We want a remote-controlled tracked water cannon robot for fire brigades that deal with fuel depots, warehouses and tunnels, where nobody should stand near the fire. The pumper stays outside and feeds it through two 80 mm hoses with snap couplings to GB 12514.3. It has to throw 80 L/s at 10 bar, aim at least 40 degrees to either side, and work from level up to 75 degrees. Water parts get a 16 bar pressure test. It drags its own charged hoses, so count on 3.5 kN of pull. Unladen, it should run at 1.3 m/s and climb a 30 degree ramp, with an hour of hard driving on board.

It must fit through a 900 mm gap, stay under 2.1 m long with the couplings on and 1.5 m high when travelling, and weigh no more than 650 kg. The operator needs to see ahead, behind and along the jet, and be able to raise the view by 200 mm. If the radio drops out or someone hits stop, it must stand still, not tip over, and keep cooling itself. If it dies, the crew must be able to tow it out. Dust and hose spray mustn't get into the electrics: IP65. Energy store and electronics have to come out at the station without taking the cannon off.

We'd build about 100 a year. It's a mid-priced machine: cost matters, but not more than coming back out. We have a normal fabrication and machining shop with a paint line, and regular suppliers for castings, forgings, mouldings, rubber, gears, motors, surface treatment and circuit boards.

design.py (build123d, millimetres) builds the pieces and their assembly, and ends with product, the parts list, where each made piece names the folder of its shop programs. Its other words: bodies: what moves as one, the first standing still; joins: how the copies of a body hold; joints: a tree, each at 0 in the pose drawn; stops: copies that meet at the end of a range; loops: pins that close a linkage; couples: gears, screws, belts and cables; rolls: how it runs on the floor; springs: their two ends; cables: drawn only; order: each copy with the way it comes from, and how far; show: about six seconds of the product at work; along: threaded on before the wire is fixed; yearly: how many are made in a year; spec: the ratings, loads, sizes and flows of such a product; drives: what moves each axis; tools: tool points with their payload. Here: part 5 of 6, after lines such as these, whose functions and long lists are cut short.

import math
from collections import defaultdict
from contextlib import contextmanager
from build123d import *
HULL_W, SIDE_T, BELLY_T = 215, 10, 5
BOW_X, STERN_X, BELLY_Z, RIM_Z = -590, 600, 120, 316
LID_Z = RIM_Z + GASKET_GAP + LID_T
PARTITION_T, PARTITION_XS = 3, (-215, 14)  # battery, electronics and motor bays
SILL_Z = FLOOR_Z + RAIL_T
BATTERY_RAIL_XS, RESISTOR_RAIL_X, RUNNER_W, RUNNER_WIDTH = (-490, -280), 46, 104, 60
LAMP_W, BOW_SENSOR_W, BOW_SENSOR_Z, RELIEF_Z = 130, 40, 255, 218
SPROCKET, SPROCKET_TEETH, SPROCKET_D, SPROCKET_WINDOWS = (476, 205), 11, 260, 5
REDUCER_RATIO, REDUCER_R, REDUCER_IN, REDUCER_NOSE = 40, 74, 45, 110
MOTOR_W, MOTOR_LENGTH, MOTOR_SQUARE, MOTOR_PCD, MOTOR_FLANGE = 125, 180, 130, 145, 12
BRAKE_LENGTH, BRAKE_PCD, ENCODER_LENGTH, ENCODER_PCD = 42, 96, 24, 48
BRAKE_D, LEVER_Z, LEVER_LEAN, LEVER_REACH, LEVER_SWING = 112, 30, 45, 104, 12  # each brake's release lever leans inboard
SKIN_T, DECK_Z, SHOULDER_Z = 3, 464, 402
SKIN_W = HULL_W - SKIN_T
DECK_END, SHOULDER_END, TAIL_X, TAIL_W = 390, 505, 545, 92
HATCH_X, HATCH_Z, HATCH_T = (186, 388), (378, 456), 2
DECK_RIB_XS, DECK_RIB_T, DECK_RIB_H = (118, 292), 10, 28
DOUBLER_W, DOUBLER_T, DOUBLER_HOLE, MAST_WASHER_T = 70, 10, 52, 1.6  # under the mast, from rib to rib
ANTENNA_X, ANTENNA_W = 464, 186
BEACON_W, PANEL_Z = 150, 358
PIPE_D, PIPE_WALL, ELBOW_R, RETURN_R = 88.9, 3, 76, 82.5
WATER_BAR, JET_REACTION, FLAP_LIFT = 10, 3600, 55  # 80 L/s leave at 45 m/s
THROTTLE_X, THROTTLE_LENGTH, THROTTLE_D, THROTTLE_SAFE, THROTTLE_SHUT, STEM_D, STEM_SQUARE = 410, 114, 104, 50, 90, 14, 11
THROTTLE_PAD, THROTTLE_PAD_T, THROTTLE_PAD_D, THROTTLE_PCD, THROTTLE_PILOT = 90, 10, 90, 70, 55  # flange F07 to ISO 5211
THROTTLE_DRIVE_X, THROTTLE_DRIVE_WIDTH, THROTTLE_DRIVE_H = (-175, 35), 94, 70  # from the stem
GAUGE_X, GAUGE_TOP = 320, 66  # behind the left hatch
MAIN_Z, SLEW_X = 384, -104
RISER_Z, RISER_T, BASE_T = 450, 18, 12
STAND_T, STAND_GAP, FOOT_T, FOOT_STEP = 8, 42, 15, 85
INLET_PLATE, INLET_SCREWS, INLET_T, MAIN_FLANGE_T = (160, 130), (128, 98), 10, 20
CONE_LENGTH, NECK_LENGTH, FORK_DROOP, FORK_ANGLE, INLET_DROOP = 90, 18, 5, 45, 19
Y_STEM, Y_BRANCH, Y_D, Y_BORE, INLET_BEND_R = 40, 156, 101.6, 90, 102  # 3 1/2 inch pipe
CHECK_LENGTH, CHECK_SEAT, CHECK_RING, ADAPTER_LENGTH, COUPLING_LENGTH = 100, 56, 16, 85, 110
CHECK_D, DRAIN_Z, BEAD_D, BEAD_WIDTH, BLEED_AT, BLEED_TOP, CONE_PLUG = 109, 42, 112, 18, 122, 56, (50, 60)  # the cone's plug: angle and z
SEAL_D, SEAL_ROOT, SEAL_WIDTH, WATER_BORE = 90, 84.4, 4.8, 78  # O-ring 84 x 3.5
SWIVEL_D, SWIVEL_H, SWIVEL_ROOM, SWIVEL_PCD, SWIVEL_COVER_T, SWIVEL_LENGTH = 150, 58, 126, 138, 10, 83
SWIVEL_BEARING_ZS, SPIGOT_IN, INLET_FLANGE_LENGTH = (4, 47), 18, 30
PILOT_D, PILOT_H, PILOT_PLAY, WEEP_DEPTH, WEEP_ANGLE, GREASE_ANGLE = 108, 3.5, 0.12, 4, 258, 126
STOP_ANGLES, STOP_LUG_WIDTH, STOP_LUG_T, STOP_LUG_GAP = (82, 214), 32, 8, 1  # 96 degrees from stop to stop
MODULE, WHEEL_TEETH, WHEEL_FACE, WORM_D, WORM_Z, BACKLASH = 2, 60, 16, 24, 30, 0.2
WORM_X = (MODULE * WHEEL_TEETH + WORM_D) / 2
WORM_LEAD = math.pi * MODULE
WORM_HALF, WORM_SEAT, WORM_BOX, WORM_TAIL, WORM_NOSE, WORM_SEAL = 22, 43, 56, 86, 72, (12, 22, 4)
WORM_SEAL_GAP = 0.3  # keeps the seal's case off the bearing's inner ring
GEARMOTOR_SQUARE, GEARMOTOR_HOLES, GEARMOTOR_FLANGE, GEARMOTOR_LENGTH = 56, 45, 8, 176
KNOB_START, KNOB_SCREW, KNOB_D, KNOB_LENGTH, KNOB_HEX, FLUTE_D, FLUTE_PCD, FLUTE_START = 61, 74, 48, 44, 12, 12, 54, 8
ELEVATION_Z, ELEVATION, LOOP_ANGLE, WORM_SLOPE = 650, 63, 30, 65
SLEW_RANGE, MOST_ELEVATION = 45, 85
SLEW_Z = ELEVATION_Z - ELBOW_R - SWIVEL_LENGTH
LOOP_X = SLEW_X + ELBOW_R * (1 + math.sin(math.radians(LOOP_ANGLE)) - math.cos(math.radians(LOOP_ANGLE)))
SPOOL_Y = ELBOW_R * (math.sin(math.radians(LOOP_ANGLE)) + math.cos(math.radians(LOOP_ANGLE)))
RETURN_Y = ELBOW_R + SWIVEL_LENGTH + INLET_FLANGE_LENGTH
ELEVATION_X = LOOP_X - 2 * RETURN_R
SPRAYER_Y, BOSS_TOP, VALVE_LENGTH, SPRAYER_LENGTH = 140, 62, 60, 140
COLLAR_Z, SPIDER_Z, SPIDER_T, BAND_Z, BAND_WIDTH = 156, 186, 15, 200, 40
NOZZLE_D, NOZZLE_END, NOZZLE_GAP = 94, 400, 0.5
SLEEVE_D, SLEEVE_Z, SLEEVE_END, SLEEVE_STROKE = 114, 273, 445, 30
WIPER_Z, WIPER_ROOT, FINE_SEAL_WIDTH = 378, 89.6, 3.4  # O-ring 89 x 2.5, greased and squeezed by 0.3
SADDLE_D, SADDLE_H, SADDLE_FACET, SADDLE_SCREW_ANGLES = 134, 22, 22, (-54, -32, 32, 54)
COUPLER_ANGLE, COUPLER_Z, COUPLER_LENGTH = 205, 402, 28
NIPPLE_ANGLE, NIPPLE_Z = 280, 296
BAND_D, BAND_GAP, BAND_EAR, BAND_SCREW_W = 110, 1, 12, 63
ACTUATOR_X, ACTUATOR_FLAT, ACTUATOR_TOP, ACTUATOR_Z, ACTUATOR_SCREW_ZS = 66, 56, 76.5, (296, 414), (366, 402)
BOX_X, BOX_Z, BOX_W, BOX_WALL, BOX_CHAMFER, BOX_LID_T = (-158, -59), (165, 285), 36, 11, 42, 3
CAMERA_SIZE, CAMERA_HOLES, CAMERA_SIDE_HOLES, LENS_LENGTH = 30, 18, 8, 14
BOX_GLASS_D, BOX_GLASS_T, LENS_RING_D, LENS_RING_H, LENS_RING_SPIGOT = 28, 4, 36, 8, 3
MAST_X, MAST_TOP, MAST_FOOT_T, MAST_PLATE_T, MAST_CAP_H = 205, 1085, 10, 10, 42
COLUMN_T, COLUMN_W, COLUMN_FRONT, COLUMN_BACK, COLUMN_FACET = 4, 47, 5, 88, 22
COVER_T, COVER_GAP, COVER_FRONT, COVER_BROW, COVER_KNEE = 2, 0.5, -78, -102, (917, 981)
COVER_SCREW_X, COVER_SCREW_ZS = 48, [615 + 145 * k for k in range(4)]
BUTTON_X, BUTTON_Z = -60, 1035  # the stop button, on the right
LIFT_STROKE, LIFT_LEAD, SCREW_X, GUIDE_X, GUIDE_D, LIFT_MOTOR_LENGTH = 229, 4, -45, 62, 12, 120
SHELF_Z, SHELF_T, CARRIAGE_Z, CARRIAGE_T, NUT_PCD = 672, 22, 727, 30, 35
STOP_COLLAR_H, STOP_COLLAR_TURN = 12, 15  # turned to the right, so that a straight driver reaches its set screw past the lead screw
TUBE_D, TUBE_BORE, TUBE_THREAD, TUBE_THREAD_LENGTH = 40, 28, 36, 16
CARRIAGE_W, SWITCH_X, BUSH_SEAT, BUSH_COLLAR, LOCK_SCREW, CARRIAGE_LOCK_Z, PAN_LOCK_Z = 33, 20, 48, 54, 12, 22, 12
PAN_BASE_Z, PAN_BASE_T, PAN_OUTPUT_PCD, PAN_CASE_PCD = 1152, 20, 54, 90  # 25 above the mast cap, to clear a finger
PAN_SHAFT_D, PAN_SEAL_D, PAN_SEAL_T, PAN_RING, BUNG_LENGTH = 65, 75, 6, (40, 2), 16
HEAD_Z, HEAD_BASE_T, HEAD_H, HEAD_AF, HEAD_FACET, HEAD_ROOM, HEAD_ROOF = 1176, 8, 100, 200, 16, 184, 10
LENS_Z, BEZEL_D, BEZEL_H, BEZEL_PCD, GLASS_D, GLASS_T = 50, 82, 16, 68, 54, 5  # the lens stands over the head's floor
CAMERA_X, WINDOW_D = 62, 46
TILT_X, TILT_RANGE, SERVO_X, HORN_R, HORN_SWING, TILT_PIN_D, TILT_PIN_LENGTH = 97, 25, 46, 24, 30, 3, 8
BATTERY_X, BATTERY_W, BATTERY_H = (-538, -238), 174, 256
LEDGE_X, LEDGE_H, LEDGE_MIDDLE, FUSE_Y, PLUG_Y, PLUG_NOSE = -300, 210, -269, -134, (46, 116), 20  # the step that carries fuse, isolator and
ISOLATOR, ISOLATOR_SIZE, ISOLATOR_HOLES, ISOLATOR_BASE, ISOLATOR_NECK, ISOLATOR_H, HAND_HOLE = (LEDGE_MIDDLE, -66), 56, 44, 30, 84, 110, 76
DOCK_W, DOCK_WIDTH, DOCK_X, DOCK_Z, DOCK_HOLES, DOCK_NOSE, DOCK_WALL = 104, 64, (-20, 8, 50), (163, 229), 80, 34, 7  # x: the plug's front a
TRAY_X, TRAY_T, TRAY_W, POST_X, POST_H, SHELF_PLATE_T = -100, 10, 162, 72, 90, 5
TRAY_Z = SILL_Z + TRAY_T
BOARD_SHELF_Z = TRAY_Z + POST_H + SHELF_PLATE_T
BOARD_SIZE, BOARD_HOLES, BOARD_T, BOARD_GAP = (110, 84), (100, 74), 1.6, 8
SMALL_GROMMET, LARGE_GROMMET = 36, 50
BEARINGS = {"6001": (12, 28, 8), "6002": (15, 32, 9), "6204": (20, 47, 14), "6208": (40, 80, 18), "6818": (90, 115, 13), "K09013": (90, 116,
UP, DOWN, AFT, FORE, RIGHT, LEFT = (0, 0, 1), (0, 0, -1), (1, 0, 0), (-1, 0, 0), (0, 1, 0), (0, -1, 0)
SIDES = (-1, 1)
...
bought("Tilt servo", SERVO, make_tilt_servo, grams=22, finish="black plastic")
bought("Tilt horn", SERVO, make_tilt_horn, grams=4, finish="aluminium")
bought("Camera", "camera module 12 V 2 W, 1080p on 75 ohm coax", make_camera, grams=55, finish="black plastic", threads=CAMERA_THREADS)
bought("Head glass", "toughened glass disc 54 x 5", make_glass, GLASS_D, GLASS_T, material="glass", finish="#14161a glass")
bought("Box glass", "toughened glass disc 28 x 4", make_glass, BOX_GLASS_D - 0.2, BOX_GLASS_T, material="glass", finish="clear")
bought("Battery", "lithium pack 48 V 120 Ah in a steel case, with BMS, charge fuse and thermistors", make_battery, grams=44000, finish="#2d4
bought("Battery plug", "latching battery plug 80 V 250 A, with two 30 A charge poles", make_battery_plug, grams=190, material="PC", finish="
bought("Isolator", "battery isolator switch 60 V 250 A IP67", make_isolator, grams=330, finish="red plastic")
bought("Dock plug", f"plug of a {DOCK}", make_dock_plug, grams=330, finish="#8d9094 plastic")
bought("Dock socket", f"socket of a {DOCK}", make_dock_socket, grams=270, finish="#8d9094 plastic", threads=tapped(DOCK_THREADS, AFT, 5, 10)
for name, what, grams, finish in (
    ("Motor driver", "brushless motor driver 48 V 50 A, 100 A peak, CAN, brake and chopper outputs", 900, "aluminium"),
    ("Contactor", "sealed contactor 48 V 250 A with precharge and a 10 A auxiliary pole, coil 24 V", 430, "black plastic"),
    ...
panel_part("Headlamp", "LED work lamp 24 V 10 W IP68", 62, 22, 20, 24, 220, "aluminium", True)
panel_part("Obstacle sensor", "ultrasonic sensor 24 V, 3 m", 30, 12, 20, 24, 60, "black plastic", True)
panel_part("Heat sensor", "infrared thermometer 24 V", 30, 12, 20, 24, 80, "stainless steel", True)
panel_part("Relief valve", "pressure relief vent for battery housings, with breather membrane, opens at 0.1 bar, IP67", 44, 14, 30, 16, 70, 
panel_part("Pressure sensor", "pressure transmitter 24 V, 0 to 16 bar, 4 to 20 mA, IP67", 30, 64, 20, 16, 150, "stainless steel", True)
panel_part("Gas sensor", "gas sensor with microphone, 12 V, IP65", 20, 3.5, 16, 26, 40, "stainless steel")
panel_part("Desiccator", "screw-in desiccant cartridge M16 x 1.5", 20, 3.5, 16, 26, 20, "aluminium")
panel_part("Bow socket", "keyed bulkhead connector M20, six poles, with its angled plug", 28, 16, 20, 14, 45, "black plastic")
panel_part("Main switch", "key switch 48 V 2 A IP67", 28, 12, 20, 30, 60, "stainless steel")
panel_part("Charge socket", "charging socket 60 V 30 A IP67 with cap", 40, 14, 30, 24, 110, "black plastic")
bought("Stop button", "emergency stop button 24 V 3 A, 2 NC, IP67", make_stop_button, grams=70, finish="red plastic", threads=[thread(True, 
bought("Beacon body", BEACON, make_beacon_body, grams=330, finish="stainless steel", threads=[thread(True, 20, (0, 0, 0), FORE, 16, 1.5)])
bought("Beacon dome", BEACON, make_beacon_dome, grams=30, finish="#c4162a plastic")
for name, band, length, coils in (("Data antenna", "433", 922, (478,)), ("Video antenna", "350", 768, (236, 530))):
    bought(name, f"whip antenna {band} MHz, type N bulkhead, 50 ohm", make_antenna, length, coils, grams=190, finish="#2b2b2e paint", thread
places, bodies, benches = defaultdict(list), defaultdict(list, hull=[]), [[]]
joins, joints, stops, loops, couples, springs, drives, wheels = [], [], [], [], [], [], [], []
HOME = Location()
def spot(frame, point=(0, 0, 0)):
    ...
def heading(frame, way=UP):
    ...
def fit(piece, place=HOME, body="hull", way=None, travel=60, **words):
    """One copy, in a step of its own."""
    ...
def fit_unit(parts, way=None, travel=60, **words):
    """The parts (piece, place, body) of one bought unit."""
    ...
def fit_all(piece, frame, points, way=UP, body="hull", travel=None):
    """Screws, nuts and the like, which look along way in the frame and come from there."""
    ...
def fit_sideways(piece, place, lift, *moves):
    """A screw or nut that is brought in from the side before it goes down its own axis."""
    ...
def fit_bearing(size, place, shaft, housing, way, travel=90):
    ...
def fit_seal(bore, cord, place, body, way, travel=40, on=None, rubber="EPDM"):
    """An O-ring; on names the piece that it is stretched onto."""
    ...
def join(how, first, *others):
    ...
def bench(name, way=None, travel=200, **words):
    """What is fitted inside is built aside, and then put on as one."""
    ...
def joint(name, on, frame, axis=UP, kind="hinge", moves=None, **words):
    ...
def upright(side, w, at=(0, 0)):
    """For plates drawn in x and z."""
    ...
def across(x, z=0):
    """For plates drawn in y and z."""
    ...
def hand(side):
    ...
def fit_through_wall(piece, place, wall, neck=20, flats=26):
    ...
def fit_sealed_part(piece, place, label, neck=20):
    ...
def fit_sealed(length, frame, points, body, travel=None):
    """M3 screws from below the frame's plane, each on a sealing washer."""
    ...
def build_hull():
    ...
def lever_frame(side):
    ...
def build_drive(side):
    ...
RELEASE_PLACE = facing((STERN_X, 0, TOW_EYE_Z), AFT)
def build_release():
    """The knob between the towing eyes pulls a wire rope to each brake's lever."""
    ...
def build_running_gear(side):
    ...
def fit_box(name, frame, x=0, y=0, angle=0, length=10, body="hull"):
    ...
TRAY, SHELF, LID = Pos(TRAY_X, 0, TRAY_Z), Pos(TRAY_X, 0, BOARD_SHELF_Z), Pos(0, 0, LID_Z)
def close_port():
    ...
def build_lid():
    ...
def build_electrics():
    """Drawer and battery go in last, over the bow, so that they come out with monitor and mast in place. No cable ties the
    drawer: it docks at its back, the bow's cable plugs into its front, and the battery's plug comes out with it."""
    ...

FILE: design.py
def build_water_main():
    throttle = Plane((THROTTLE_X, 0, MAIN_Z), x_dir=AFT, z_dir=RIGHT).location
    with bench("water main", UP, 200):
        flange = fit("Riser flange", Pos(SLEW_X, 0, RISER_Z))
        elbow = fit("Main elbow", Plane((SLEW_X, 0, MAIN_Z + ELBOW_R), x_dir=AFT, z_dir=DOWN).location, "hull", DOWN)
        pipe = fit("Main pipe", across(MAIN_START, MAIN_Z), "hull", AFT)
        join("weld", elbow, flange, pipe)  # TIG, pressure tested
        valve, _ = fit_unit([("Throttle body", throttle, "hull"), ("Throttle disc", throttle, "throttle")], AFT)
        spool = fit("Tail spool", across(SPOOL_START, MAIN_Z), "hull", AFT)
        join("weld", valve, pipe, spool)
        join("weld", spool, fit("Main flange", across(SPOOL_END, MAIN_Z), "hull", AFT))
        gauge = facing((GAUGE_X, 0, MAIN_Z), LEFT)
        join("weld", pipe, fit("Gauge socket", gauge, "hull", LEFT))
        stands = [fit("Stand plate", across(SLEW_X + side * STAND_GAP), "hull", DOWN, 140) for side in SIDES]
        join("weld", flange, *stands)
        for side in SIDES:
            join("weld", fit("Stand foot", Pos(SLEW_X, side * STAND_SCREWS[1][1], LID_Z), "hull", DOWN), *stands)
    fit_all(screw(8, 30), LID, level(STAND_SCREWS, FOOT_T))
    fit_sealed_part("Pressure sensor", gauge * Pos(0, 0, GAUGE_TOP), "pressure sensor set")
    actuator = fit_unit([("Throttle drive", throttle, "hull"), ("Throttle output", throttle, "throttle")], path=[[0, 22, 0], [0, 0, 150]])
    for x, y in THROTTLE_BOLTS:
        fit_sideways(screw(8, 20, "Bolt"), throttle * facing((x, y, THROTTLE_PAD - THROTTLE_PAD_T), DOWN), 21, (math.copysign(40, x), 0, 0), (0, 0, 150))
    joint("throttle", "hull", throttle, range=[0, THROTTLE_SHUT])
    drives.append({"joint": "throttle", "by": actuator, "rated": 40, "peak": 60, "speed": 20, "brake": True})


DROOP = Plane((TAIL_X + CONE_LENGTH, 0, MAIN_Z)).location * Rot(0, FORK_DROOP, 0)
FORK = DROOP * Pos(NECK_LENGTH + Y_STEM, 0, 0)
INLET_BENDS = [FORK * Plane(way * Y_BRANCH, x_dir=INLET_WAY - way * way.dot(INLET_WAY), z_dir=way).location for way in map(Vector, fork_ways())]
BEND_END = Pos(INLET_BEND_R, 0, 0) * Rot(0, INLET_BEND, 0) * Pos(-INLET_BEND_R, 0, 0)
BRANCHES = [Pos((bend * BEND_END).position) * Rot(0, 90 + INLET_DROOP, 0) * Rot(0, 0, 180) for bend in INLET_BENDS]


def build_inlet():
    mouth = across(TAIL_X, MAIN_Z)
    with bench("inlet", AFT, 60):
        cone = fit("Inlet cone", mouth)
        neck = fit("Inlet neck", DROOP * Rot(0, 90, 0), "hull", AFT)
        join("weld", cone, neck, fit("Inlet flange", mouth, "hull", FORE))  # TIG
        fork = fit("Inlet fork", FORK, "hull", heading(FORK, AFT))
        join("weld", fork, neck)
        for bend, branch in zip(INLET_BENDS, BRANCHES):
            join("weld", fit("Inlet bend", bend, "hull", heading(bend)), fork, fit("Check housing", branch, "hull", heading(branch)))
        fit_seal(84, 3.5, mouth * Pos(0, 0, -14 + SEAL_WIDTH / 2), "hull", FORE)
    fit_all("Bleed screw", FORK, bleed_bosses())
    fit_all("Bleed screw", mouth, [cone_plug(59)], (*polar(1, CONE_PLUG[0]), 0))
    for y, z in corners(*INLET_SCREWS):
        fit_sideways(screw(10, 30), mouth * Pos(y, z, INLET_T), 32, (0, math.copysign(30, y), 0), (0, 0, 200))
    for side, branch in zip(SIDES, BRANCHES):
        flap, seat, end = f"{hand(side)} check flap", branch * Pos(0, 0, CHECK_SEAT), branch * Pos(0, 0, CHECK_LENGTH)
        pair = fit_unit([("Check seat", seat, "hull"), ("Check flap", seat, flap)], heading(branch), 70)
        fit_all("Drain plug", branch, [(0.5 - CHECK_D / 2, 0, DRAIN_Z)], FORE)
        joint(flap, "hull", seat * Pos(*FLAP_PIN), LEFT, range=[0, FLAP_LIFT], holds_by="load")
        with bench(f"{hand(side)} adapter", heading(branch), 50):
            male, _ = fit_unit([("Hose adapter", end, "hull"), ("Hose coupling", end * Pos(0, 0, ADAPTER_LENGTH), "hull")])
            fit_seal(96, 3.5, end * Pos(0, 0, -2.5), "hull", heading(branch, DOWN), on=male)


MAST, HEAD_FLOOR = Pos(MAST_X, 0, 0), Pos(MAST_X, 0, HEAD_Z + HEAD_BASE_T)
TILT = HEAD_FLOOR * Pos(-TILT_X, 0, LENS_Z)
LIFT_MOTOR = MAST * Plane((SCREW_X, 0, SHELF_Z), x_dir=AFT, z_dir=DOWN).location


def fit_gearmotor(frame, fixed, turning, kind="Gearmotor"):
    names = fit_unit([(f"{kind} case", frame, fixed), (f"{kind} output", frame, turning)], heading(frame), 40)
    fit_all(screw(5, 16), frame, level(corners(GEARMOTOR_HOLES, GEARMOTOR_HOLES), GEARMOTOR_FLANGE), body=fixed)
    return names

def build_mast():
    with bench("mast", UP, 40):
        column = fit("Mast column", MAST)
        foot = fit("Mast foot", MAST * Pos(0, 0, DECK_Z), "hull", DOWN)
        join("weld", column, foot, fit("Mast plate", MAST * Pos(0, 0, COLUMN_TOP), "hull", UP))
        join("weld", fit("Mast heel", across(MAST_X + COLUMN_BACK, MAST_FOOT_Z), "hull", AFT), column, foot)
        for z in SWITCH_ZS:
            switch = MAST * Plane((SWITCH_X, COLUMN_T - COLUMN_W, z), x_dir=AFT, z_dir=RIGHT).location
            fit("Limit switch", switch, "hull", FORE, 180)  # the carriage passes 2 from its face
            fit_all(screw(3, 8), switch, [(side * 9, 0, 5) for side in SIDES])
        top = MAST * Pos(SCREW_X, 0, CARRIAGE_Z + CARRIAGE_T)
        with bench("lift shelf set", FORE, 180):
            shelf = fit("Lift shelf", MAST * Pos(0, 0, SHELF_Z))
            inner, outer = fit_bearing("6001", MAST * Pos(SCREW_X, 0, SHELF_Z + SHELF_T - BEARINGS["6001"][2]), "lift screw", "hull", UP, 20)
            join("press", shelf, outer)
            spindle = fit("Lead screw", MAST * Pos(SCREW_X, 0, 0), "lift screw", UP)
            join("press", spindle, inner)  # before the motor goes on: a sleeve through the shelf's bore backs the inner ring
            motor = fit_gearmotor(LIFT_MOTOR, "hull", "lift screw", "Lift gearmotor")
            with bench("carriage set", UP, 410):
                carriage = fit("Lift carriage", MAST * Pos(0, 0, CARRIAGE_Z), "lift")
                join("press", carriage, fit("Guide bush", MAST * Pos(GUIDE_X, 0, CARRIAGE_Z), "lift", UP))
                nut = fit("Lead nut", top, "lift", UP)
                fit_all(screw(4, 16), top, level(NUT_SCREWS, 8), body="lift")
        for side in SIDES:
            fit_all(screw(5, 12, "Sunk screw"), MAST, [(x, side * COLUMN_W, SHELF_Z + SHELF_T / 2) for x in SHELF_SCREW_XS], (0, side, 0))
        heights = [MAST * Pos(GUIDE_X, 0, z) * Rot(0, 0, -90 - STOP_COLLAR_TURN) for z in (CARRIAGE_Z - STOP_COLLAR_H, CARRIAGE_Z + CARRIAGE_T + LIFT_STROKE)]
        collars = [fit("Stop collar", height, "hull", heading(height, LEFT), 180) for height in heights]
        fit("Guide rod", MAST * Pos(GUIDE_X, 0, 0), "hull", UP, 440)
        for at, height, collar in zip((0, LIFT_STROKE), heights, collars):
            fit_all(screw(6, 8, "Set screw"), height, [(0, -GUIDE_D / 2 - 8, 6)], LEFT, travel=160)
            stops.append({"joint": "lift", "at": at, "between": [carriage, collar]})
        with bench("lift tube set", UP, 400):  # the bung closes the head's room against the mast's, and leaves the cable the whole tube to twist in
            join("press", fit("Lift tube", MAST, "lift"), fit("Cable bung", MAST * Pos(0, 0, CARRIAGE_Z + CARRIAGE_T - TUBE_THREAD_LENGTH), "lift", DOWN, 30))
        fit_all(screw(6, LOCK_SCREW, "Set screw"), MAST, [(0, TUBE_THREAD / 2 + LOCK_SCREW, CARRIAGE_Z + CARRIAGE_LOCK_Z)], RIGHT, "lift", 60)
        crown = MAST * Pos(0, 0, MAST_TOP)
        with bench("mast cap set", UP, 80):
            cap = fit("Mast cap", crown)
            join("press", cap, fit("Mast bush", crown, "hull", DOWN), fit("Screw bush", crown * Pos(SCREW_X, 0, 0), "hull", DOWN))
        fit_all(screw(6, 40), crown, level(CAP_SCREWS_AT, MAST_CAP_H - 11))
        with bench("mast cover", RIGHT, 120):
            join("weld", fit("Right mast cover", MAST), fit("Mast front", MAST, "hull", LEFT))  # TIG
            fit_through_wall("Stop button", MAST * facing((BUTTON_X, COVER_W, BUTTON_Z), RIGHT), COVER_T)
        fit("Left mast cover", MAST, "hull", LEFT)
        for side in SIDES:
            fit_all(screw(4, 6, "Button screw"), MAST, [(COVER_SCREW_X, side * COVER_W, z) for z in COVER_SCREW_ZS], (0, side, 0))
    under = DECK_Z - SKIN_T - DOUBLER_T
    fit_all("Mast washer", MAST, level(MAST_SCREWS, under), DOWN)
    fit_all(screw(8, 25), MAST, level(MAST_SCREWS, under - MAST_WASHER_T), DOWN)
    joint("lift", "hull", MAST * Pos(0, 0, CARRIAGE_Z), kind="slide", range=[0, LIFT_STROKE])
    joint("lift screw", "hull", top)
    couples.append({"follows": "lift screw", "drive": "lift", "ratio": -360 / LIFT_LEAD, "between": [spindle, nut], "unit": True})
    # Going down, the bridge board holds the motor to 70 N: with the head's weight the pan base comes down with under 150 N, and the lower collar stops it 25 above the mast cap.
    drives.append({"joint": "lift", "by": motor, "rated": 148, "peak": 220, "speed": 16, "brake": True})


def build_tilt():
    shaft, half = TILT * Pos(SERVO_X, SERVO_Y, 0), CAMERA_SIZE / 2
    with bench("tilt set", path=[[14, 0, 0], [0, 0, -110]]):
        bracket = fit("Tilt bracket", TILT, "pan")
        with bench("front camera", FORE, 70):
            fit("Camera", TILT * Pos(LENS_LENGTH + half, 0, 0) * Rot(0, 0, 180), "tilt")
            for side in SIDES:
                cheek = TILT * Plane((0, side * half, 0), x_dir=AFT, z_dir=(0, side, 0)).location
                fit("Camera cradle", cheek, "tilt", heading(cheek), 20)
                fit_all(screw(3, 8, "Sunk screw"), cheek, level(CRADLE_SCREWS, CRADLE_T), body="tilt")
        for side in SIDES:
            fit("Thrust washer", TILT * facing((0, side * TILT_W, 0), (0, -side, 0)), "pan", FORE, 20)
            join("press", bracket, *fit_all("Tilt pin", TILT, [(0, side * (TILT_W + TILT_BRACKET_T - TILT_PIN_LENGTH), 0)], (0, side, 0), "pan"))
        fit_all("Servo spacer", TILT, [(x, SERVO_Y - SERVO_GAP, z) for x, z in SERVO_SCREWS], RIGHT, "pan")
        with bench("servo set", RIGHT, 30):
            servo = fit_unit([("Tilt servo", shaft, "pan"), ("Tilt horn", shaft, "tilt horn")])
            join("press", servo[1], fit("Tilt pin", TILT * facing((SERVO_X - HORN_R, half + 0.5, 0), RIGHT), "tilt horn", LEFT, 20))
        fit_all(screw(3, 12), TILT, [(x, SERVO_Y + 2, z) for x, z in SERVO_SCREWS], RIGHT, "pan")
    fit_all(screw(3, 8), TILT, level(TILT_SCREWS, TILT_TOP - TILT_BRACKET_T), DOWN, "pan", 100)
    joint("tilt", "pan", TILT, RIGHT, range=[-TILT_RANGE, TILT_RANGE])
    joint("tilt horn", "pan", shaft, RIGHT, range=[-HORN_SWING, HORN_SWING])
    loops.append({"between": ["tilt", "tilt horn"], "type": "slot", "at": spot(TILT, (SERVO_X - HORN_R, half + CRADLE_T / 2, 0)), "axis": list(RIGHT), "along": list(AFT)})
    drives.append({"joint": "tilt", "by": servo, "rated": 0.13, "peak": 0.36, "speed": 120})


def build_head():
    floor, camera_screws = HEAD_FLOOR, [(0, side * CAMERA_HOLES / 2) for side in SIDES]
    joint("pan", "lift", floor, range=[-180, 180])
    with bench("head", UP, 40):
        join("press", fit("Head floor", floor, "pan"), fit("Pan seal", floor * Rot(180, 0, 0), "pan", UP, 20))
        pan = fit_unit([("Pan case", floor, "pan"), ("Pan output", floor, "lift")], UP, 30)
        fit_all(screw(4, 12), floor, level(ring(PAN_CASE_PCD, 4, 45), 5), body="pan")
        post = floor * Pos(CAMERA_X, 0, 0)
        with bench("rear camera", UP, 60):
            fit("Camera post", post, "pan")
            fit("Camera", post * Pos(0, 0, LENS_Z), "pan", UP)
            fit_all(screw(3, 14), post, level(camera_screws, LENS_Z - CAMERA_SIZE / 2 - 8), DOWN, "pan", 50)
        fit_sealed(16, post, [(side * POST_HOLES / 2, 0, -HEAD_BASE_T) for side in SIDES], "pan")
        fit_box("Video hub", floor, *VIDEO_HUB, 0, 10, "pan")
        for name, place in (("Gas sensor", GAS_SENSOR), ("Desiccator", DESICCATOR)):
            fit(name, floor * facing((*place, -HEAD_BASE_T), DOWN), "pan", DOWN, 40)
        with bench("head shell set", UP, 100):
            fit("Head shell", floor, "pan")
            fit_seal(186, 2.5, floor * Pos(0, 0, 1), "pan", DOWN, 20)
            build_tilt()
            for side in SIDES:
                window = floor * Plane((side * HEAD_AF / 2, 0, LENS_Z), x_dir=RIGHT, z_dir=(side, 0, 0)).location
                with bench(f"window {side + 1}", heading(window), 30):
                    fit("Bezel", window, "pan")
                    fit("Head glass", window * Pos(0, 0, 2), "pan", heading(window, DOWN), 20)
                    fit_seal(49, 2.5, window * Pos(0, 0, 1), "pan", heading(window, DOWN), 20)
                fit_all(screw(3, 16), window, level(ring(BEZEL_PCD, 4, 45), BEZEL_H - 5), body="pan")
        fit_all(screw(5, 16), floor, level(HEAD_SCREWS, -HEAD_BASE_T), DOWN, "pan")
        base = MAST * Pos(0, 0, PAN_BASE_Z)
        with bench("pan base set", DOWN, 30):
            fit("Pan base", base, "lift")
            fit_seal(*PAN_RING, base * Pos(0, 0, PAN_BASE_T - 0.4 * PAN_RING[1]), "lift", UP, 20)
        fit_all(screw(4, 20), base, level(ring(PAN_OUTPUT_PCD, 4, 45), 8), DOWN, "lift")
    fit_all(screw(6, LOCK_SCREW, "Set screw"), base, [(0, TUBE_THREAD / 2 + LOCK_SCREW, PAN_LOCK_Z)], RIGHT, "lift", 70)
    drives.append({"joint": "pan", "by": pan, "rated": 4, "peak": 8, "speed": 60})


def build_upper_body():
    with bench("upper body", UP, 200):
        deck = fit("Deck")
        tail = fit("Tail wall", HOME, "hull", DOWN, 160)
        ribs = [fit("Deck rib", across(x, DECK_Z - SKIN_T), "hull", DOWN, 40) for x in DECK_RIB_XS]
        join("weld", deck, tail, *ribs)  # MIG, ground flush outside
        join("weld", fit("Deck doubler", Pos(0, 0, DECK_Z - SKIN_T), "hull", DOWN, 40), deck, *ribs)
        for side in SIDES:
            step_plate = fit(f"{hand(side).title()} shoulder", HOME, "hull", (0, side, 0), 120)
            join("weld", tail, step_plate)
            with bench(f"{hand(side)} body side", (0, side, 0), 60):
                wall = fit("Body side", upright(side, HULL_W - SKIN_T / 2))
                join("press", wall, *fit_all("Clinch nut", HOME, [(x, side * SKIN_W, z) for x, z in HATCH_SCREWS], (0, -side, 0)))
            join("weld", wall, deck, step_plate, *ribs)
        for x, y in DECK_GROMMETS + [plus(MAST_CABLE_HOLE, (MAST_X, 0))]:
            fit(f"Grommet {SMALL_GROMMET}", Pos(x, y, DECK_Z - SKIN_T), "hull", UP, 20)
        for side, name in zip(SIDES, ("Data antenna", "Video antenna")):
            fit_through_wall(name, Pos(ANTENNA_X, side * ANTENNA_W, SHOULDER_Z), SKIN_T, 16, 20)
        fit_through_wall("Main switch", facing((SHOULDER_END, MAIN_SWITCH_W, PANEL_Z), AFT), SKIN_T)
        fit_through_wall("Charge socket", facing(CHARGE_SOCKET, TAIL_OUT), SKIN_T, 30, 36)
        beacon = Pos(SHOULDER_END, -BEACON_W, PANEL_Z)
        fit_unit([("Beacon body", beacon, "hull"), ("Beacon dome", beacon * Pos(BEACON_REACH, 0, BEACON_TOP), "hull")], AFT, 30)
        fit_all(panel_nut(20, 26), beacon, [(-SKIN_T, 0, 0)], FORE, travel=30)
        build_mast()
    for side in SIDES:
        out = (0, side, 0)
        fit_all(screw(6, 12, "Button screw"), HOME, [(x, side * HULL_W, z) for x, z in BODY_SCREWS], out)
        fit("Hatch", upright(side, HULL_W + HATCH_T / 2), "hull", out, 20)
        fit_all(screw(5, 8, "Button screw"), HOME, [(x, side * (HULL_W + HATCH_T), z) for x, z in HATCH_SCREWS], out)


SLEW = Pos(SLEW_X, 0, SLEW_Z)
SLOPE_X, SLOPE_Z = polar(1, 90 - WORM_SLOPE)
ELEVATE = Plane((ELEVATION_X, ELBOW_R + SWIVEL_LENGTH, ELEVATION_Z), x_dir=(SLOPE_X, 0, SLOPE_Z), z_dir=LEFT).location
NOZZLE = Pos(ELEVATION_X, 0, ELEVATION_Z) * Rot(0, ELEVATION - 90, 0)
SPRAYER = Pos(LOOP_X, SPRAYER_Y, ELEVATION_Z)


def worm_frame(swivel):
    """z along the worm toward its motor, x away from the wheel."""
    return swivel * Plane((WORM_X, 0, WORM_Z), x_dir=AFT, z_dir=RIGHT).location


def build_spigot(frame, bend, body, turn):
    """Spigot, stop lug and elbow are welded first, and the seats are ground afterwards; all later seams lie beyond the elbow.
    turn: how far the lug stands from the middle between its stops."""
    lug = frame * Rot(0, 0, sum(STOP_ANGLES) / 2 + turn) * Pos(0, 0, SWIVEL_H + SWIVEL_COVER_T + STOP_LUG_GAP)
    with bench(f"{body} spigot weldment"):
        spigot = fit("Swivel spigot", frame, body)
        join("weld", spigot, fit("Stop lug", lug, body, heading(lug, AFT), 20))
        elbow = fit("Monitor elbow", bend, body, heading(frame))
        join("weld", spigot, elbow)
    return spigot, elbow


def build_swivel(name, frame, spigot, fixed):
    """Cover, bearings, wheel and housing go on over the spigot's free end."""
    back, worm = heading(frame, DOWN), worm_frame(frame)
    with bench(f"{name} cover", back, 100):
        cover = fit("Swivel cover", frame, fixed)
        fit_seal(SHOULDER_D, 2.5, frame * Pos(0, 0, COVER_SEAL_Z), fixed, heading(frame), 20, rubber="NBR")
        fit_all(screw(6, 8), frame, level(STOP_SCREWS, SWIVEL_H + SWIVEL_COVER_T), body=fixed)
    upper = fit_bearing("K09013", frame * Pos(0, 0, SWIVEL_BEARING_ZS[1]), name, fixed, back)
    join("press", spigot, fit("Wheel key", frame * Pos(BEARINGS["6818"][0] / 2 - 3, 0, WORM_Z + 2), name, heading(frame, AFT), 30))
    wheel_copy = fit("Worm wheel", frame, name, back, 80)
    lower = fit_bearing("6818", frame * Pos(0, 0, SWIVEL_BEARING_ZS[0]), name, fixed, back, 40)
    join("snap", spigot, fit("Circlip", frame * Pos(0, 0, SWIVEL_BEARING_ZS[0] - 3), name, back, 30))
    fit_seal(84, 3.5, frame * Pos(0, 0, 3 - SPIGOT_IN + SEAL_WIDTH / 2), name, back, 20)
    with bench(f"{name} housing", back, 90):
        housing = fit("Swivel housing", frame, fixed)
        fit_all("Grease nipple", frame * radial(SWIVEL_D, GREASE_ANGLE, WORM_Z), [(0, 0, 0)], body=fixed)
        far = fit_bearing("6002", worm * Pos(0, 0, -WORM_SEAT - BEARINGS["6002"][2]), f"{name} worm", fixed, heading(worm), 120)
    join("press", spigot, upper[0], lower[0])
    join("press", housing, lower[1], far[1])
    join("press", cover, upper[1])
    return wheel_copy, housing, far[0]


def build_worm(name, frame, fixed, wheel_copy, housing, far, sense, kind, **rating):
    worm, body = worm_frame(frame), f"{name} worm"
    shaft = fit("Worm", worm, body, heading(worm), 160, lead=WORM_LEAD, at=spot(worm))
    inner, outer = fit_bearing("6002", worm * Pos(0, 0, WORM_SEAT), body, fixed, heading(worm), 40)
    join("press", shaft, far, inner)
    join("press", housing, outer)
    motor = fit_gearmotor(worm * Pos(0, 0, WORM_BOX), fixed, body, kind)
    knob = worm * Rot(180, 0, 0)
    join("press", housing, fit("Worm seal", knob * Pos(0, 0, WORM_SEAT + BEARINGS["6002"][2] + WORM_SEAL_GAP), fixed, heading(knob), 40))
    with bench(f"{name} knob", heading(knob), 35):
        fit("Hand knob", knob, body)
        fit_all(screw(6, 16, "Set screw"), knob, [(21, 0, KNOB_SCREW)], AFT, body)
    joint(body, fixed, worm)
    couples.append({"follows": body, "drive": name, "ratio": sense * WHEEL_TEETH, "between": [shaft, wheel_copy]})
    drives.append({"joint": name, "by": motor, **rating, "brake": True})


def build_nozzle():
    ahead, frame = heading(NOZZLE), NOZZLE
    fit_seal(86, 3.5, frame * Pos(0, 0, COLLAR_Z + 2.5), "elevation", ahead)
    with bench("stem set", ahead, 40):
        fit("Baffle stem", frame, "elevation")
        fit("Spider", frame * Pos(0, 0, SPIDER_Z), "elevation", heading(frame, DOWN), 30)
        fit_all("Lock nut M12", frame, [(0, 0, SPIDER_Z)], DOWN, "elevation")
    nozzle = fit("Nozzle body", frame, "elevation", ahead, 250)
    fit("Baffle", frame, "elevation", ahead)
    fit_seal(89, 2.5, frame * Pos(0, 0, WIPER_Z + FINE_SEAL_WIDTH / 2), "elevation", ahead, 50)
    band, lens = frame * Pos(0, 0, BAND_Z), frame * Plane((BOX_CAMERA[0], 0, BOX_CAMERA[1]), x_dir=UP, z_dir=LEFT).location
    with bench("nozzle camera", heading(frame, FORE), 70):
        box = fit("Camera box", frame, "elevation")
        lower = fit("Lower band", band, "elevation", heading(frame, AFT), 20)
        fit_all(screw(5, 16), band, [(-NOZZLE_D / 2 - 5.5, 0, z) for z in (10, 30)], AFT, "elevation")
        fit("Camera", lens, "elevation", LEFT)
        fit_sealed(14, lens, [(0, side * CAMERA_HOLES / 2, -BOX_FLOOR - 8) for side in SIDES], "elevation")
        window = frame * Pos(BOX_CAMERA[0], 0, BOX_Z[1])
        join("glue", box, fit("Box glass", window * Pos(0, 0, -LENS_RING_SPIGOT - BOX_GLASS_T), "elevation", ahead, 20))
        join("press", box, fit("Lens ring", window, "elevation", ahead, 20))
        fit_all("Gland for 14", frame, [(*BOX_GLAND, BOX_Z[0])], DOWN, "elevation")
        fit("Camera box gasket", frame, "elevation", LEFT, 20)
        fit("Camera box lid", frame, "elevation", LEFT, 20)
        fit_all(screw(3, 8), frame, [(x, -BOX_W - BOX_LID_T, z) for x, z in BOX_SCREWS], LEFT, "elevation")
    join("clamp", nozzle, lower, fit("Upper band", band, "elevation", heading(frame, AFT), 60))
    fit_all(screw(6, 25), band, [(BAND_EAR, side * BAND_SCREW_W, BAND_WIDTH / 2) for side in SIDES], AFT, "elevation")
    with bench("sleeve set", ahead, 230):
        fit("Spray sleeve", frame, "sleeve")
        actuator = fit_unit([("Sleeve actuator", frame, "sleeve"), ("Sleeve rod", frame * Pos(ACTUATOR_X, 0, 0), "elevation")], heading(frame, AFT), 30)
        fit_all(screw(3, 25), frame, [(ACTUATOR_TOP, 0, z) for z in ACTUATOR_SCREW_ZS], AFT, "sleeve")
        fit("Sleeve saddle", frame, "sleeve", heading(frame, DOWN), 110)
        for angle in SADDLE_SCREW_ANGLES:
            fit_all(screw(4, 18), frame * radial(SADDLE_D, angle, SLEEVE_Z + SADDLE_H / 2), [(0, 0, 0)], body="sleeve")
        fit_all("Cable coupler", frame * radial(SLEEVE_D, COUPLER_ANGLE, COUPLER_Z), [(0, 0, 0)], body="sleeve")
        fit_all("Grease nipple", frame * radial(SLEEVE_D, NIPPLE_ANGLE, NIPPLE_Z), [(0, 0, 0)], body="sleeve")
    fit_all("Lock nut M6", frame, [(ACTUATOR_X, 0, BAND_Z)], DOWN, "elevation", 15)
    joint("sleeve", "elevation", frame * Pos(0, 0, SLEEVE_Z), kind="slide", range=[-SLEEVE_STROKE, 0])
    drives.append({"joint": "sleeve", "by": actuator, "rated": 300, "peak": 400, "speed": 8, "brake": True})


def build_sprayer(nipple):
    valve = SPRAYER * Pos(0, 0, BOSS_TOP)
    body = valve * Pos(0, 0, VALVE_LENGTH)
    fit_seal(22, 2.5, valve * Pos(0, 0, 1.75), "slew", UP, on=nipple)
    fit("Curtain valve", valve, "slew", UP, 30)
    with bench("sprayer", UP, 30):
        fit_seal(22, 2.5, body * Pos(0, 0, -1.75), "slew", DOWN, on=fit("Sprayer body", body, "slew"))
        fit("Sprayer cap", body * Pos(0, 0, SPRAYER_LENGTH), "slew", UP, 30)


def build_monitor():
    loop = Vector(*polar(1, 90 - LOOP_ANGLE), 0)
    riser = Plane((SLEW_X, 0, ELEVATION_Z - ELBOW_R), x_dir=loop, z_dir=UP).location
    bend = Plane(Vector(SLEW_X, 0, ELEVATION_Z) + loop * ELBOW_R, x_dir=Vector(UP).cross(loop), z_dir=loop).location
    base = Pos(SLEW_X, 0, RISER_Z + RISER_T)
    joint("slew", "hull", SLEW, range=[-SLEW_RANGE, SLEW_RANGE])
    # The barrel goes level only with the throttle turned down: the controller reads pressure and slope, and keeps to LEAST_ELEVATION.
    joint("elevation", "slew", Pos(ELEVATION_X, 0, ELEVATION_Z), RIGHT, range=[-ELEVATION, MOST_ELEVATION - ELEVATION])
    with bench("monitor", UP, 40):
        with bench("loop weldment"):  # TIG, pressure tested
            spigot, elbow = build_spigot(SLEW, riser, "slew", 0)
            chain = [elbow, fit("Loop bend", bend, "slew", list(loop))]
            chain.append(fit("Loop spool", Plane((LOOP_X, SPOOL_Y, ELEVATION_Z), x_dir=UP, z_dir=RIGHT).location, "slew", RIGHT))
            nipple = fit("Sprayer boss", SPRAYER, "slew", UP)
            join("weld", chain[-1], nipple)
            with bench("return weldment", RIGHT, 60):  # the flange is faced and bored on its bend
                chain.append(fit("Return bend", Plane((LOOP_X, RETURN_Y, ELEVATION_Z), x_dir=FORE, z_dir=RIGHT).location, "slew"))
                chain.append(fit("Swivel flange", ELEVATE, "slew", LEFT))
            for a, b in zip(chain, chain[1:]):
                join("weld", a, b)
        slew_gear = build_swivel("slew", SLEW, spigot, "hull")
        foot = fit("Monitor base", base, "hull", DOWN, 40)
        fit_all(screw(6, 80), SLEW, level(SWIVEL_SCREWS, -SWIVEL_GRIP), DOWN)
        fit_seal(84, 3.5, Pos(SLEW_X, 0, MAIN_Z + ELBOW_R + 1.5 + SEAL_WIDTH / 2), "hull", DOWN, 20, foot)
        with bench("barrel set", path=[[0, -SPIGOT_IN - 0.5, 0], [-4, -PILOT_H, 0], [-300, 0, 100]]):
            with bench("barrel weldment"):
                outlet = Plane((ELEVATION_X, ELBOW_R, ELEVATION_Z), x_dir=heading(NOZZLE), z_dir=LEFT).location
                spigot, elbow = build_spigot(ELEVATE, outlet, "elevation", MOST_ELEVATION / 2 - ELEVATION)
                join("weld", elbow, fit("Barrel", NOZZLE, "elevation", heading(NOZZLE)))
            build_worm("elevation", ELEVATE, "slew", *build_swivel("elevation", ELEVATE, spigot, "slew"), 1, "Slow gearmotor", rated=75, peak=92, speed=10)
        fit_all(screw(6, 80), ELEVATE, level(SWIVEL_SCREWS, -SWIVEL_GRIP), DOWN, "slew")
        build_nozzle()
        build_sprayer(nipple)
    for x, y in FLANGE_BOLTS:
        fit_sideways(screw(10, 25, "Bolt"), base * Pos(x, y, BASE_T), 26, (x, 3 * y, 0))
    build_worm("slew", SLEW, "hull", *slew_gear, -1, "Gearmotor", rated=34, peak=55, speed=24)


build_hull()
for side in SIDES:
    build_drive(side)
build_release()
build_lid()
build_water_main()
build_upper_body()
for side in SIDES:
    build_running_gear(side)
build_inlet()
build_head()
build_monitor()
close_port()
build_electrics()


# ======== Cables
#
# 48 V   Battery, 120 Ah, 200 A peak > 200 A fuse > isolator > plug > contactor > both motor drivers; minus by the terminal block.
#        35 mm2. The converter hangs on the terminal block's 15 A fuse, ahead of the contactor. The charge socket goes to the
#        battery's BMS, 30 A, which keeps that port dead until it finds a charger.
# 24 V   Converter, 15 A, switched on by the key, and on at every stop > controller board (7 A fuse), and the bridge board's
#        logic, curtain valve, video radio and nozzle camera (3 A fuse). Each board makes its own 3.3 V. The controller board
#        passes 5.5 A at most, of which 1.7 A go by the bus cable and the motor drivers to the two brakes.
# 24 V for the drives   Bridge board's supply socket > the contactor's auxiliary pole > its four H-bridges alone (10 A fuse).
# 24 V through the stop button, 2 A   Contactor's coil, throttle drive (1.3 A) and the pan drive's motor (0.6 A).
# 12 V   Video hub in the head, 1.5 A > head cameras, tilt servo, gas sensor. Bridge board, 1 A > nozzle camera.
# Track motors (50 A, 100 A peak), their brakes, release switches and encoders, and the brake resistor: a motor driver each,
#        one cable for each. A driver does not start while its brake is released by hand.
# CAN bus: controller board > left driver > right driver > bridge board; spurs through the rear box go to the throttle drive and
#        to the head's hub and pan drive. Throttle drive and pan drive have their drivers built in.
# Stop button: open, it cuts track, monitor, lift and pan drives, the brakes close, the throttle drive runs to THROTTLE_SAFE on
#        its own capacitors, and the hub halts the tilt. Curtain and video stay on. The handset's stop opens the contactor and sends
#        the throttle there too. A lost link halts the tracks, opens the curtain and sends the throttle there, as does a silent bus.
# Controller board: contactor, lamps, heat and obstacle sensors, data radio, its own accelerometer; through the service trunk and
#        the rear box the throttle drive, the beacon, the key switch, the pressure sensor, the lift's limit switches and the head's
#        coiled cable. It sends pressure and slope to the handset, and the least elevation for them to the bridge board.
# Bridge board: the lift motor (0.7 A up, 0.3 A down, both set by resistors) with its encoder, the video radio's supply; through the
#        monitor trunk and the front box the slew (3.6 A) and elevation (2.7 A) motors with their encoders, the sleeve actuator
#        (0.9 A), the curtain valve and the nozzle camera's supply.
# Video: 75 ohm coax all the way, over no board. Hub > a core of the coiled cable > rear box > left dock > video radio;
#        nozzle camera > a core of its conduit > front box > right dock > video radio.
# The 48 V leads are single cores; each other cable holds both. All fixed cables end on the two docks or on the bow socket.

cables = []


def cable(d, *points, body="hull", frame=HOME, finish="black rubber"):
    """Each point is (place, direction), or (place, direction, body, frame) where these change."""
    through = []
    for point, way, *change in points:
        body, frame = change or (body, frame)
        through.append([body, spot(frame, tuple(point)), heading(frame, tuple(Vector(way).normalized()))])
    cables.append({"d": d, "finish": finish, "through": through})


def plug(board, name):
    return Vector(spot(SHELF, (*plus(BOARDS[board + " board"], PLUGS[board + " board"][name]), BOARD_GAP + BOARD_T)))


def arch(a, b, top):
    """Up from a, over, and down to b."""
    a, b = Vector(a), Vector(b)
    return (a, UP), (((a.X + b.X) / 2, (a.Y + b.Y) / 2, top), (b.X - a.X, b.Y - a.Y, 0)), (b, DOWN)


def hoop(a, b):
    """A half circle up from a, and straight down to b."""
    a, over = Vector(a), Vector(b[0], b[1], Vector(a).Z)
    return *arch(a, over, a.Z + (over - a).length / 2), (b, DOWN)


def gland(name):
    x, y, _ = GLANDS[name]
    return ((x, y, LID_Z - 10), UP), ((x, y, LID_Z + 25), UP)


def grommet(number, dx, dy):
    x, y = plus(DECK_GROMMETS[number], (dx, dy))
    return ((x, y, DECK_Z - 8), UP), ((x, y, DECK_Z + 40), UP)


def from_ledge(x, height, y, z):
    """From the battery's plug, down the battery's back and through the drawer's front. The hanging run swings aside as the plug is pulled."""
    top = SILL_Z + LEDGE_H
    return ((x, PLUG_Y[0], top + height), LEFT), ((x, y, top + height + y - PLUG_Y[0]), DOWN), ((x, y, z + PARTITION_XS[0] - 2 - x), DOWN), ((PARTITION_XS[0] - 2, y, z), AFT)


def dock_top(x, y):
    return x, y, DOCK_Z[1]


def from_dock(name, x, y):
    """Up from a dock's socket and through the lid."""
    return (dock_top(x, y), UP), *gland(name)


def wire_battery():
    top, half, red = SILL_Z + LEDGE_H, ISOLATOR_SIZE / 2, "red rubber"
    length, width, *_ = UNITS["Main fuse"]
    cable(11, ((LEDGE_X, FUSE_Y, top + 22), AFT), ((LEDGE_MIDDLE - length / 2, FUSE_Y, top + 22), AFT), finish=red)
    cable(11, ((LEDGE_MIDDLE + 6, FUSE_Y + width / 2, top + 18), RIGHT), ((LEDGE_MIDDLE + 6, ISOLATOR[1] - half, top + 18), RIGHT), finish=red)
    cable(11, ((LEDGE_X + 15, ISOLATOR[1] + half, top + 12), RIGHT), ((LEDGE_X + 6, 10, top + 12), RIGHT), ((LEDGE_X + 6, PLUG_Y[1], top + 12), RIGHT), finish=red)


DRIVE_LEADS = {"phases": (13, 14, 184), "encoder": (5, 22, 172), "brake": (5, 4, 170), "resistor": (6, -20, 176)}  # cable, and its place outboard and up on the dock

def wire_drawer():
    block_top, driver_aft, red = TRAY_Z + 32, TRAY_X + 60, "red rubber"
    low, high, way_z = TRAY_Z, BOARD_SHELF_Z, BATTERY_WAY[1]
    cable(11, *from_ledge(-279, 24, -9, way_z), ((-160, -9, way_z - 6), (1, 0, -0.3)), ((TRAY_X + 19, 0, low + 22), AFT), finish=red)
    cable(11, *from_ledge(-267, 22, 9, way_z), ((-186, 9, way_z), AFT), ((-150, 7, block_top), DOWN))
    cable(8, *from_ledge(-256, 14, 7, 229), ((-190, 10, 228), (1, 0.3, 0)), ((-152, 58, 218), (0.6, 1, -0.2)), ((-100, 86, 212), AFT), ((DOCK_X[0], 86, 212), AFT))
    cable(5, ((TRAY_X + 19, 10, low + 12), FORE), ((TRAY_X - 25, 8, low + 14), FORE), finish=red)
    cable(7, ((-132, 6, block_top), UP), ((-108, -4, high - 17), UP), ((-108, -4, high - 5), UP), ((-138, -4, high + 22), FORE))
    cable(5, *arch(plug("Bridge", "supply") + (3, 0, 0), (-106, 10, high - 3), high + 48), ((-104, 10, low + 74), DOWN), ((-81, 8, low + 49), AFT))
    cable(5, (plug("Bridge", "drives"), UP), ((-74, 132, high + 28), (-0.4, -1, 0)), ((-100, 56, high + 28), (-0.3, -1, 0)), ((-106, 28, high - 3), DOWN), ((-104, 24, low + 74), DOWN), ((-81, 18, low + 49), AFT))
    cable(4, *arch(plug("Controller", "contactor"), (-106, -28, high - 3), high + 39), ((-104, -22, low + 74), DOWN), ((-81, -12, low + 49), AFT))
    cable(5, ((-104, -54, low + 40), RIGHT), ((-104, 54, low + 40), RIGHT))
    for side, board in zip(SIDES, ("Controller", "Bridge")):
        out, supply = (0, side, 0), plug(board, "supply")
        cable(9, ((-56, side * 25, low + 28), out), ((-56, side * 54, low + 28), out), finish=red)
        cable(9, ((-140, side * 14, low + 18), out), ((-140, side * 54, low + 18), out))
        for d, w, z in DRIVE_LEADS.values():
            cable(d, *[((x, side * (DOCK_W + w), z), AFT) for x in (driver_aft, DOCK_X[0])], finish="orange rubber" if d > 10 else "black rubber")
        cable(5, ((-160, side * 28, high + 30), UP), ((-157, side * 48, high + 49), (0.2, side, 0)), ((-151, supply.Y - side * 26, high + 44), (0.2, side, -0.5)), (supply, DOWN))
        cable(5, *arch(plug(board, "bus"), (-122, side * 38, high - 3), high + 39), ((-122, side * 62, low + 46), DOWN))
        cable(5, *arch(plug(board, "radio"), (-66, side * 30, high + 20), high + 45))
        cable(6, *hoop((-42, side * 48, high + 20), dock_top(-14, side * 88)))
        cable(5, *arch((-26, 30 + side * 8, high + 20), dock_top(-2, side * 77), high + 44))
    cable(10, *hoop(plug("Controller", "service"), dock_top(2, -92)))
    cable(8, *hoop(plug("Bridge", "lift"), dock_top(0, 128)))
    cable(10, (plug("Bridge", "monitor"), UP), ((-112, 112, high + 44), (1, -0.3, 0)), ((-46, 102, high + 34), (1, 0, -0.3)), (dock_top(-4, 102), DOWN))
    for name, dy in (("lamps", 4), ("sensors", -4)):
        start, (y, z) = plug("Controller", name), BOW_WAY
        cable(4, (start, UP), (start + (-18, (y + dy - start.Y) / 3, 17), (-1, (y + dy - start.Y) / 36, 0)), ((PARTITION_XS[0] + 14, y + dy, z), FORE))


def wire_hull():
    at = SPROCKET[0] - REDUCER_NOSE - MOTOR_LENGTH
    for side in SIDES:
        back = lambda w, z: ((DOCK_X[2], side * (DOCK_W + w), z), AFT)
        cable(13, back(14, 219), ((95, side * 121, 249), (5, 0, 12)), ((140, side * 124, 279), AFT), ((at + 15, side * MOTOR_W, 279), AFT), finish="orange rubber")
        cable(5, back(22, 196), ((at - BRAKE_LENGTH - ENCODER_LENGTH, side * MOTOR_W, SPROCKET[1]), AFT))
        cable(5, back(22, 180), ((at - BRAKE_LENGTH, side * (MOTOR_W + 38), 195), AFT))
        cable(6, ((RESISTOR_RAIL_X - 4, side * (DOCK_W - DOCK_WIDTH / 2), 184), (0, -side, 0)), ((RESISTOR_RAIL_X - 4, side * 46, SILL_Z + 22), DOWN))
        tip, end = Vector(spot(lever_frame(side), (0, LEVER_REACH, -3))), Vector(spot(RELEASE_PLACE, (0, 0, RELEASE_END))) + (0, side * 3, 0)
        cable(2, (tip, end - tip), (end, end - tip, "brake release", HOME), body=f"{hand(side)} brake lever", finish="stainless steel")  # a wire rope
    (y, z), lane, sensor = BOW_WAY, -BATTERY_W - 12, BOW_SENSOR_W
    neck = lambda y: ((BOW_X + 19, y, BOW_SENSOR_Z), RIGHT)
    for dz, ends in ((-4, [neck(-LAMP_W - 10)]), (4, [((-554, -LAMP_W, 272), RIGHT), neck(-sensor - 10)])):  # lamps, sensors
        cable(5, ((PARTITION_XS[0] - 9, y - 13, z + dz), LEFT), ((-256, lane, z + dz), FORE), ((-528, lane, z + dz), FORE), *ends)
    cable(5, neck(10 - LAMP_W), ((-571, -sensor, 278), RIGHT), ((-571, sensor, 278), RIGHT), neck(LAMP_W - 10))
    cable(5, neck(10 - sensor), neck(sensor - 10))


def wire_stern():
    (x, y, _), top, hole = REAR_BOX, LID_Z + 26, MAST_X + MAST_CABLE_HOLE[0]
    cable(10, *from_dock("service", 28, -124), ((58, -138, 382), AFT), ((x - 50, y, top - 12), AFT))
    cable(6, *from_dock("head video", 42, -104), ((112, -112, 384), (1, -0.2, 0)), ((x - 38, y + 14, top), DOWN))
    antenna = lambda side: (((420, side * 178, 352), (1, side * 0.2, 0)), ((ANTENNA_X, side * ANTENNA_W, SHOULDER_Z - 18), UP))
    cable(6, *from_dock("data", 42, -80), ((90, -70, 372), AFT), ((300, -95, 360), (1, -0.3, 0)), *antenna(-1))
    cable(6, *from_dock("video", 42, 128), ((90, 148, 372), (1, 0.3, 0)), ((220, 174, 360), AFT), *antenna(1))
    beside = ((104, 66, 386), AFT), ((250, 64, 396), (1, 0, 0.2)), ((400, 64, 438), AFT)
    cable(8, *from_dock("charge", 42, 80), *beside, (CHARGE_SOCKET - TAIL_OUT * 24, TAIL_OUT))
    under = ((400, -112, 336), (1, 0.2, 0)), ((482, -44, 331), RIGHT), ((482, 56, 331), RIGHT)
    cable(5, ((x + 50, y + 6, top - 10), AFT), *under, ((SHOULDER_END - 23, MAIN_SWITCH_W - 10, PANEL_Z), RIGHT))
    cable(6, ((x - 10, y + 22, top - 14), RIGHT), ((x - 10, -44, 331), RIGHT), ((x - 10, 70, 331), RIGHT), ((THROTTLE_X + THROTTLE_DRIVE_X[0], 124, 356), AFT))
    cable(5, ((x + 34, y - 10, top), UP), ((286, -166, MAIN_Z), AFT), ((GAUGE_X, -GAUGE_TOP - 64, MAIN_Z), RIGHT))
    cable(5, ((x + 50, y - 10, top - 8), AFT), ((400, -140, 338), AFT), ((SHOULDER_END - 16, -BEACON_W, PANEL_Z), AFT))
    into_mast = lambda dx, dy: (((hole + dx, math.copysign(36, dy), 432), (0, -dy, 0.3 * abs(dy))), ((hole + dx, dy, DECK_Z - 2), UP))
    cable(8, *from_dock("lift", 42, 104), ((100, 104, 384), AFT), ((170, 100, 410), (1, -0.4, 0.2)), *into_mast(-5, 7), ((hole - 5, 6, 478), UP), ((MAST_X + SCREW_X + 8, 0, SHELF_Z - LIFT_MOTOR_LENGTH), UP))
    back = MAST_X + COLUMN_BACK - COLUMN_T - 4
    for dx, dy, lane, z in ((8, -6, -9, SWITCH_ZS[0]), (0, -10, -18, SWITCH_ZS[1])):
        run = [((back, lane, z - 60), UP)] * (z > SWITCH_ZS[0]) + [((MAST_X + 64, -34, z), (-1, -0.6, 0))]
        cable(4, ((x + 22 + 2 * dx, y + 8, top), UP), *into_mast(dx, dy), ((hole + dx, dy, 478), UP), ((back, lane, 560), UP), ((back, lane, SHELF_Z + SHELF_T), UP), *run, ((MAST_X + SWITCH_X + 14, COLUMN_T + 4 - COLUMN_W, z), FORE))
    button = ((back, 0, 990), UP), ((MAST_X + 44, 31, BUTTON_Z + 4), FORE), ((MAST_X + BUTTON_X + 10, 26, BUTTON_Z), FORE)
    cable(4, ((x + 46, y + 16, top), UP), ((hole + 26, -50, 418), (-0.1, 1, 0.3)), ((hole + 11, 1, DECK_Z + 2), UP), ((hole + 11, 1, 478), UP), ((back, 0, 560), UP), *button)
    coil = [((*plus((hole, 0), polar(20, 90 * k - 90)), 545 + 4 * k), (*polar(1, 90 * k), 0.13)) for k in range(29)]
    tube = ((hole + 18, -2, 668), (0, 1, 0.7)), ((hole + 2, 10, 690), (-1, -0.1, 1)), ((0, 0, CARRIAGE_Z + CARRIAGE_T - TUBE_THREAD_LENGTH), UP, "lift", MAST), ((0, 0, PAN_BASE_Z), UP)
    cable(6, ((x + 4, y + 8, top), UP), *into_mast(-8, -5), ((hole - 8, -7, 478), UP), ((hole - 18, -18, 520), (0, -0.1, 1)), *coil, *tube, ((0, 0, 40), UP, "pan", HEAD_FLOOR), ((0, -34, 72), LEFT), ((*VIDEO_HUB, 34), DOWN))


def wire_head():
    (x, y), head = VIDEO_HUB, {"body": "pan", "frame": HEAD_FLOOR}
    rear = CAMERA_X - CAMERA_SIZE / 2
    cable(3, ((x + 6, y - 3, 34), UP), ((x + 18, -48, 52), RIGHT), ((28, -18, LENS_Z), (0.3, 1, 0)), ((rear, 0, LENS_Z), AFT), **head)
    cable(3, ((x - 6, y - 3, 34), UP), ((x - 12, -48, 54), RIGHT), ((-14, -24, LENS_Z + 4), (-0.2, 1, 0)), ((CAMERA_BACK, 0, 4), FORE, "tilt", TILT), **head)
    cable(3, ((x - 6, y + 3, 34), UP), ((x - 10, -40, 64), RIGHT), ((-16, 10, 64), RIGHT), ((SERVO_X + 6 - TILT_X, SERVO_Y + 10, LENS_Z), FORE), **head)
    cable(3, ((x + 6, y + 3, 34), UP), ((x + 12, -36, 64), RIGHT), ((20, 44, 56), (0.1, 1, -0.3)), ((*GAS_SENSOR, 18), DOWN), **head)
    cable(3, ((x, y + 11, 20), RIGHT), ((x, -39, 20), RIGHT), **head)


def wire_monitor():
    """Each cable has a loop of slack for the whole of both ranges."""
    (x, y, _), top, conduit = FRONT_BOX, LID_Z + 26, "#3a3a3a rubber"
    cable(10, *from_dock("monitor", 26, 104), ((-4, 132, 404), (-0.7, 0.6, 0.5)), ((-62, 156, 416), FORE), ((-134, 156, 416), FORE), ((x - 2, 116, 412), (0, -1, -0.2)), ((x, y + 34, top), DOWN))
    cable(6, *from_dock("nozzle video", 24, 128), ((-4, 164, 386), (-0.8, 0.5, 0.3)), ((-62, 178, 394), FORE), ((-150, 178, 394), FORE), ((x - 12, 140, 380), (0, -1, -0.5)), ((x - 12, y + 50, top - 9), LEFT))
    loop = ((-154, -196, 658), (-0.7, -0.3, 0.7)), ((-272, -112, 688), (-0.4, 0.9, -0.2), "slew", HOME)
    lens = (*BOX_GLAND, BOX_Z[0] - 24), UP, "elevation", NOZZLE
    cable(14, ((x - 10, y - 16, top), UP), *grommet(0, -6, 0), *loop, lens, ((*BOX_GLAND, BOX_Z[0] + 12), UP), ((BOX_CAMERA[0] + 11, -2, BOX_CAMERA[1] - CAMERA_SIZE / 2), UP), finish=conduit)
    coupler, out = lambda r, angle=COUPLER_ANGLE: (*polar(SLEEVE_D / 2 + r, angle), COUPLER_Z), (*polar(1, COUPLER_ANGLE), 0)
    loop = ((-124, -208, 632), (-0.5, -0.5, 0.7)), ((-228, -184, 738), (-0.6, 0.6, 0.5), "slew", HOME), ((-38, -64, 242), (-0.4, 0.1, 0.9), "elevation", NOZZLE), ((-116, -56, 366), (-0.2, 0, 1), "sleeve", NOZZLE)
    cable(6, ((x + 4, y - 40, top), UP), *grommet(0, 6, -6), *loop, (coupler(COUPLER_LENGTH), -Vector(out)))
    lead = [(coupler(7, angle), (*polar(1, angle - 90), 0)) for angle in (COUPLER_ANGLE - 6.5, 150, 100, 50)]
    cable(4, *lead, ((ACTUATOR_X, 12, COUPLER_Z - 8), LEFT), body="sleeve", frame=NOZZLE)
    over = ((-160, -130, 596), (0.4, 0.1, 0.9)), ((-100, -104, 634), (1, 0.4, 0)), ((-24, -56, 584), (0.5, 0.7, -0.4)), ((-20, 100, 580), RIGHT)
    cable(7, ((x + 10, y - 24, top), UP), *grommet(0, 7, 5), *over, ((SLEW_X + WORM_X, 150, SLEW_Z + WORM_Z + 23), DOWN))
    aside = lambda dx, w, z: (((x + dx, y - 50, top - 12), LEFT), ((x + dx, -120, z - 44), (0, -0.8, 0.6)), ((-150, -w, z), (0.7, 0, 0.7)))
    cable(12, *aside(-8, 156, 418), *grommet(1, -4, 2), ((-108, -160, 650), (0, 0.1, 1)), ((-168, -10, 764), (-0.3, 0.8, 0.5), "slew", HOME), ((0, -23, 150), RIGHT, "slew", worm_frame(ELEVATE)), finish=conduit)
    valve = ((-60, -108, 582), (0.8, 0.5, 0)), ((20, -56, 566), (0.6, 0.8, 0)), ((76, 60, 602), (0.1, 0.8, 0.4)), ((44, 186, 706), (-0.6, 0.3, 0.7), "slew", HOME)
    cable(5, *aside(10, 164, 402), *grommet(1, 7, -4), ((-104, -140, 548), (0.3, 0.2, 1)), *valve, ((17, 54, BOSS_TOP + VALVE_LENGTH / 2), FORE, "slew", SPRAYER))


wire_battery()
wire_drawer()
wire_hull()
wire_stern()
wire_head()
wire_monitor()


def copies(name):
    shape = shapes[name]()
    return [place * shape for place in places[name]]


if __name__ == "__main__":
    assembly = Compound(children=[
        *copies("Belly"),  # Belly
        *copies("Stern panel"),  # Stern panel
        *copies("Eye boss"),  # Eye boss
        *copies("Port frame"),  # Port frame
        *copies("Floor rail"),  # Floor rail
        *copies("Door frame"),  # Door frame
        *copies("Rear partition"),  # Rear partition
        *copies("Runner"),  # Runner
        *copies("Rim"),  # Rim
        *copies("Hull side"),  # Hull side
        *copies("Screw cup"),  # Screw cup
        *copies("Towing eye"),  # Towing eye
        *copies("Headlamp"),  # Headlamp
        *copies("O ring 22x2"),  # O ring 22x2
        *copies("Panel nut M20"),  # Panel nut M20
        *copies("Heat sensor"),  # Heat sensor
        *copies("Obstacle sensor"),  # Obstacle sensor
        *copies("Relief valve"),  # Relief valve
        *copies("O ring 32x2"),  # O ring 32x2
        *copies("Panel nut M30"),  # Panel nut M30
        *copies("Reducer case"),  # Reducer case
        *copies("Reducer output"),  # Reducer output
        *copies("Reducer input"),  # Reducer input
        *copies("Reducer gasket"),  # Reducer gasket
        *copies("Motor stator"),  # Motor stator
        *copies("Motor rotor"),  # Motor rotor
        *copies("Screw M8x25"),  # Screw M8x25
        *copies("Brake body"),  # Brake body
        *copies("Brake disc"),  # Brake disc
        *copies("Brake lever"),  # Brake lever
        *copies("Screw M6x50"),  # Screw M6x50
        *copies("Motor encoder"),  # Motor encoder
        *copies("Screw M4x10"),  # Screw M4x10
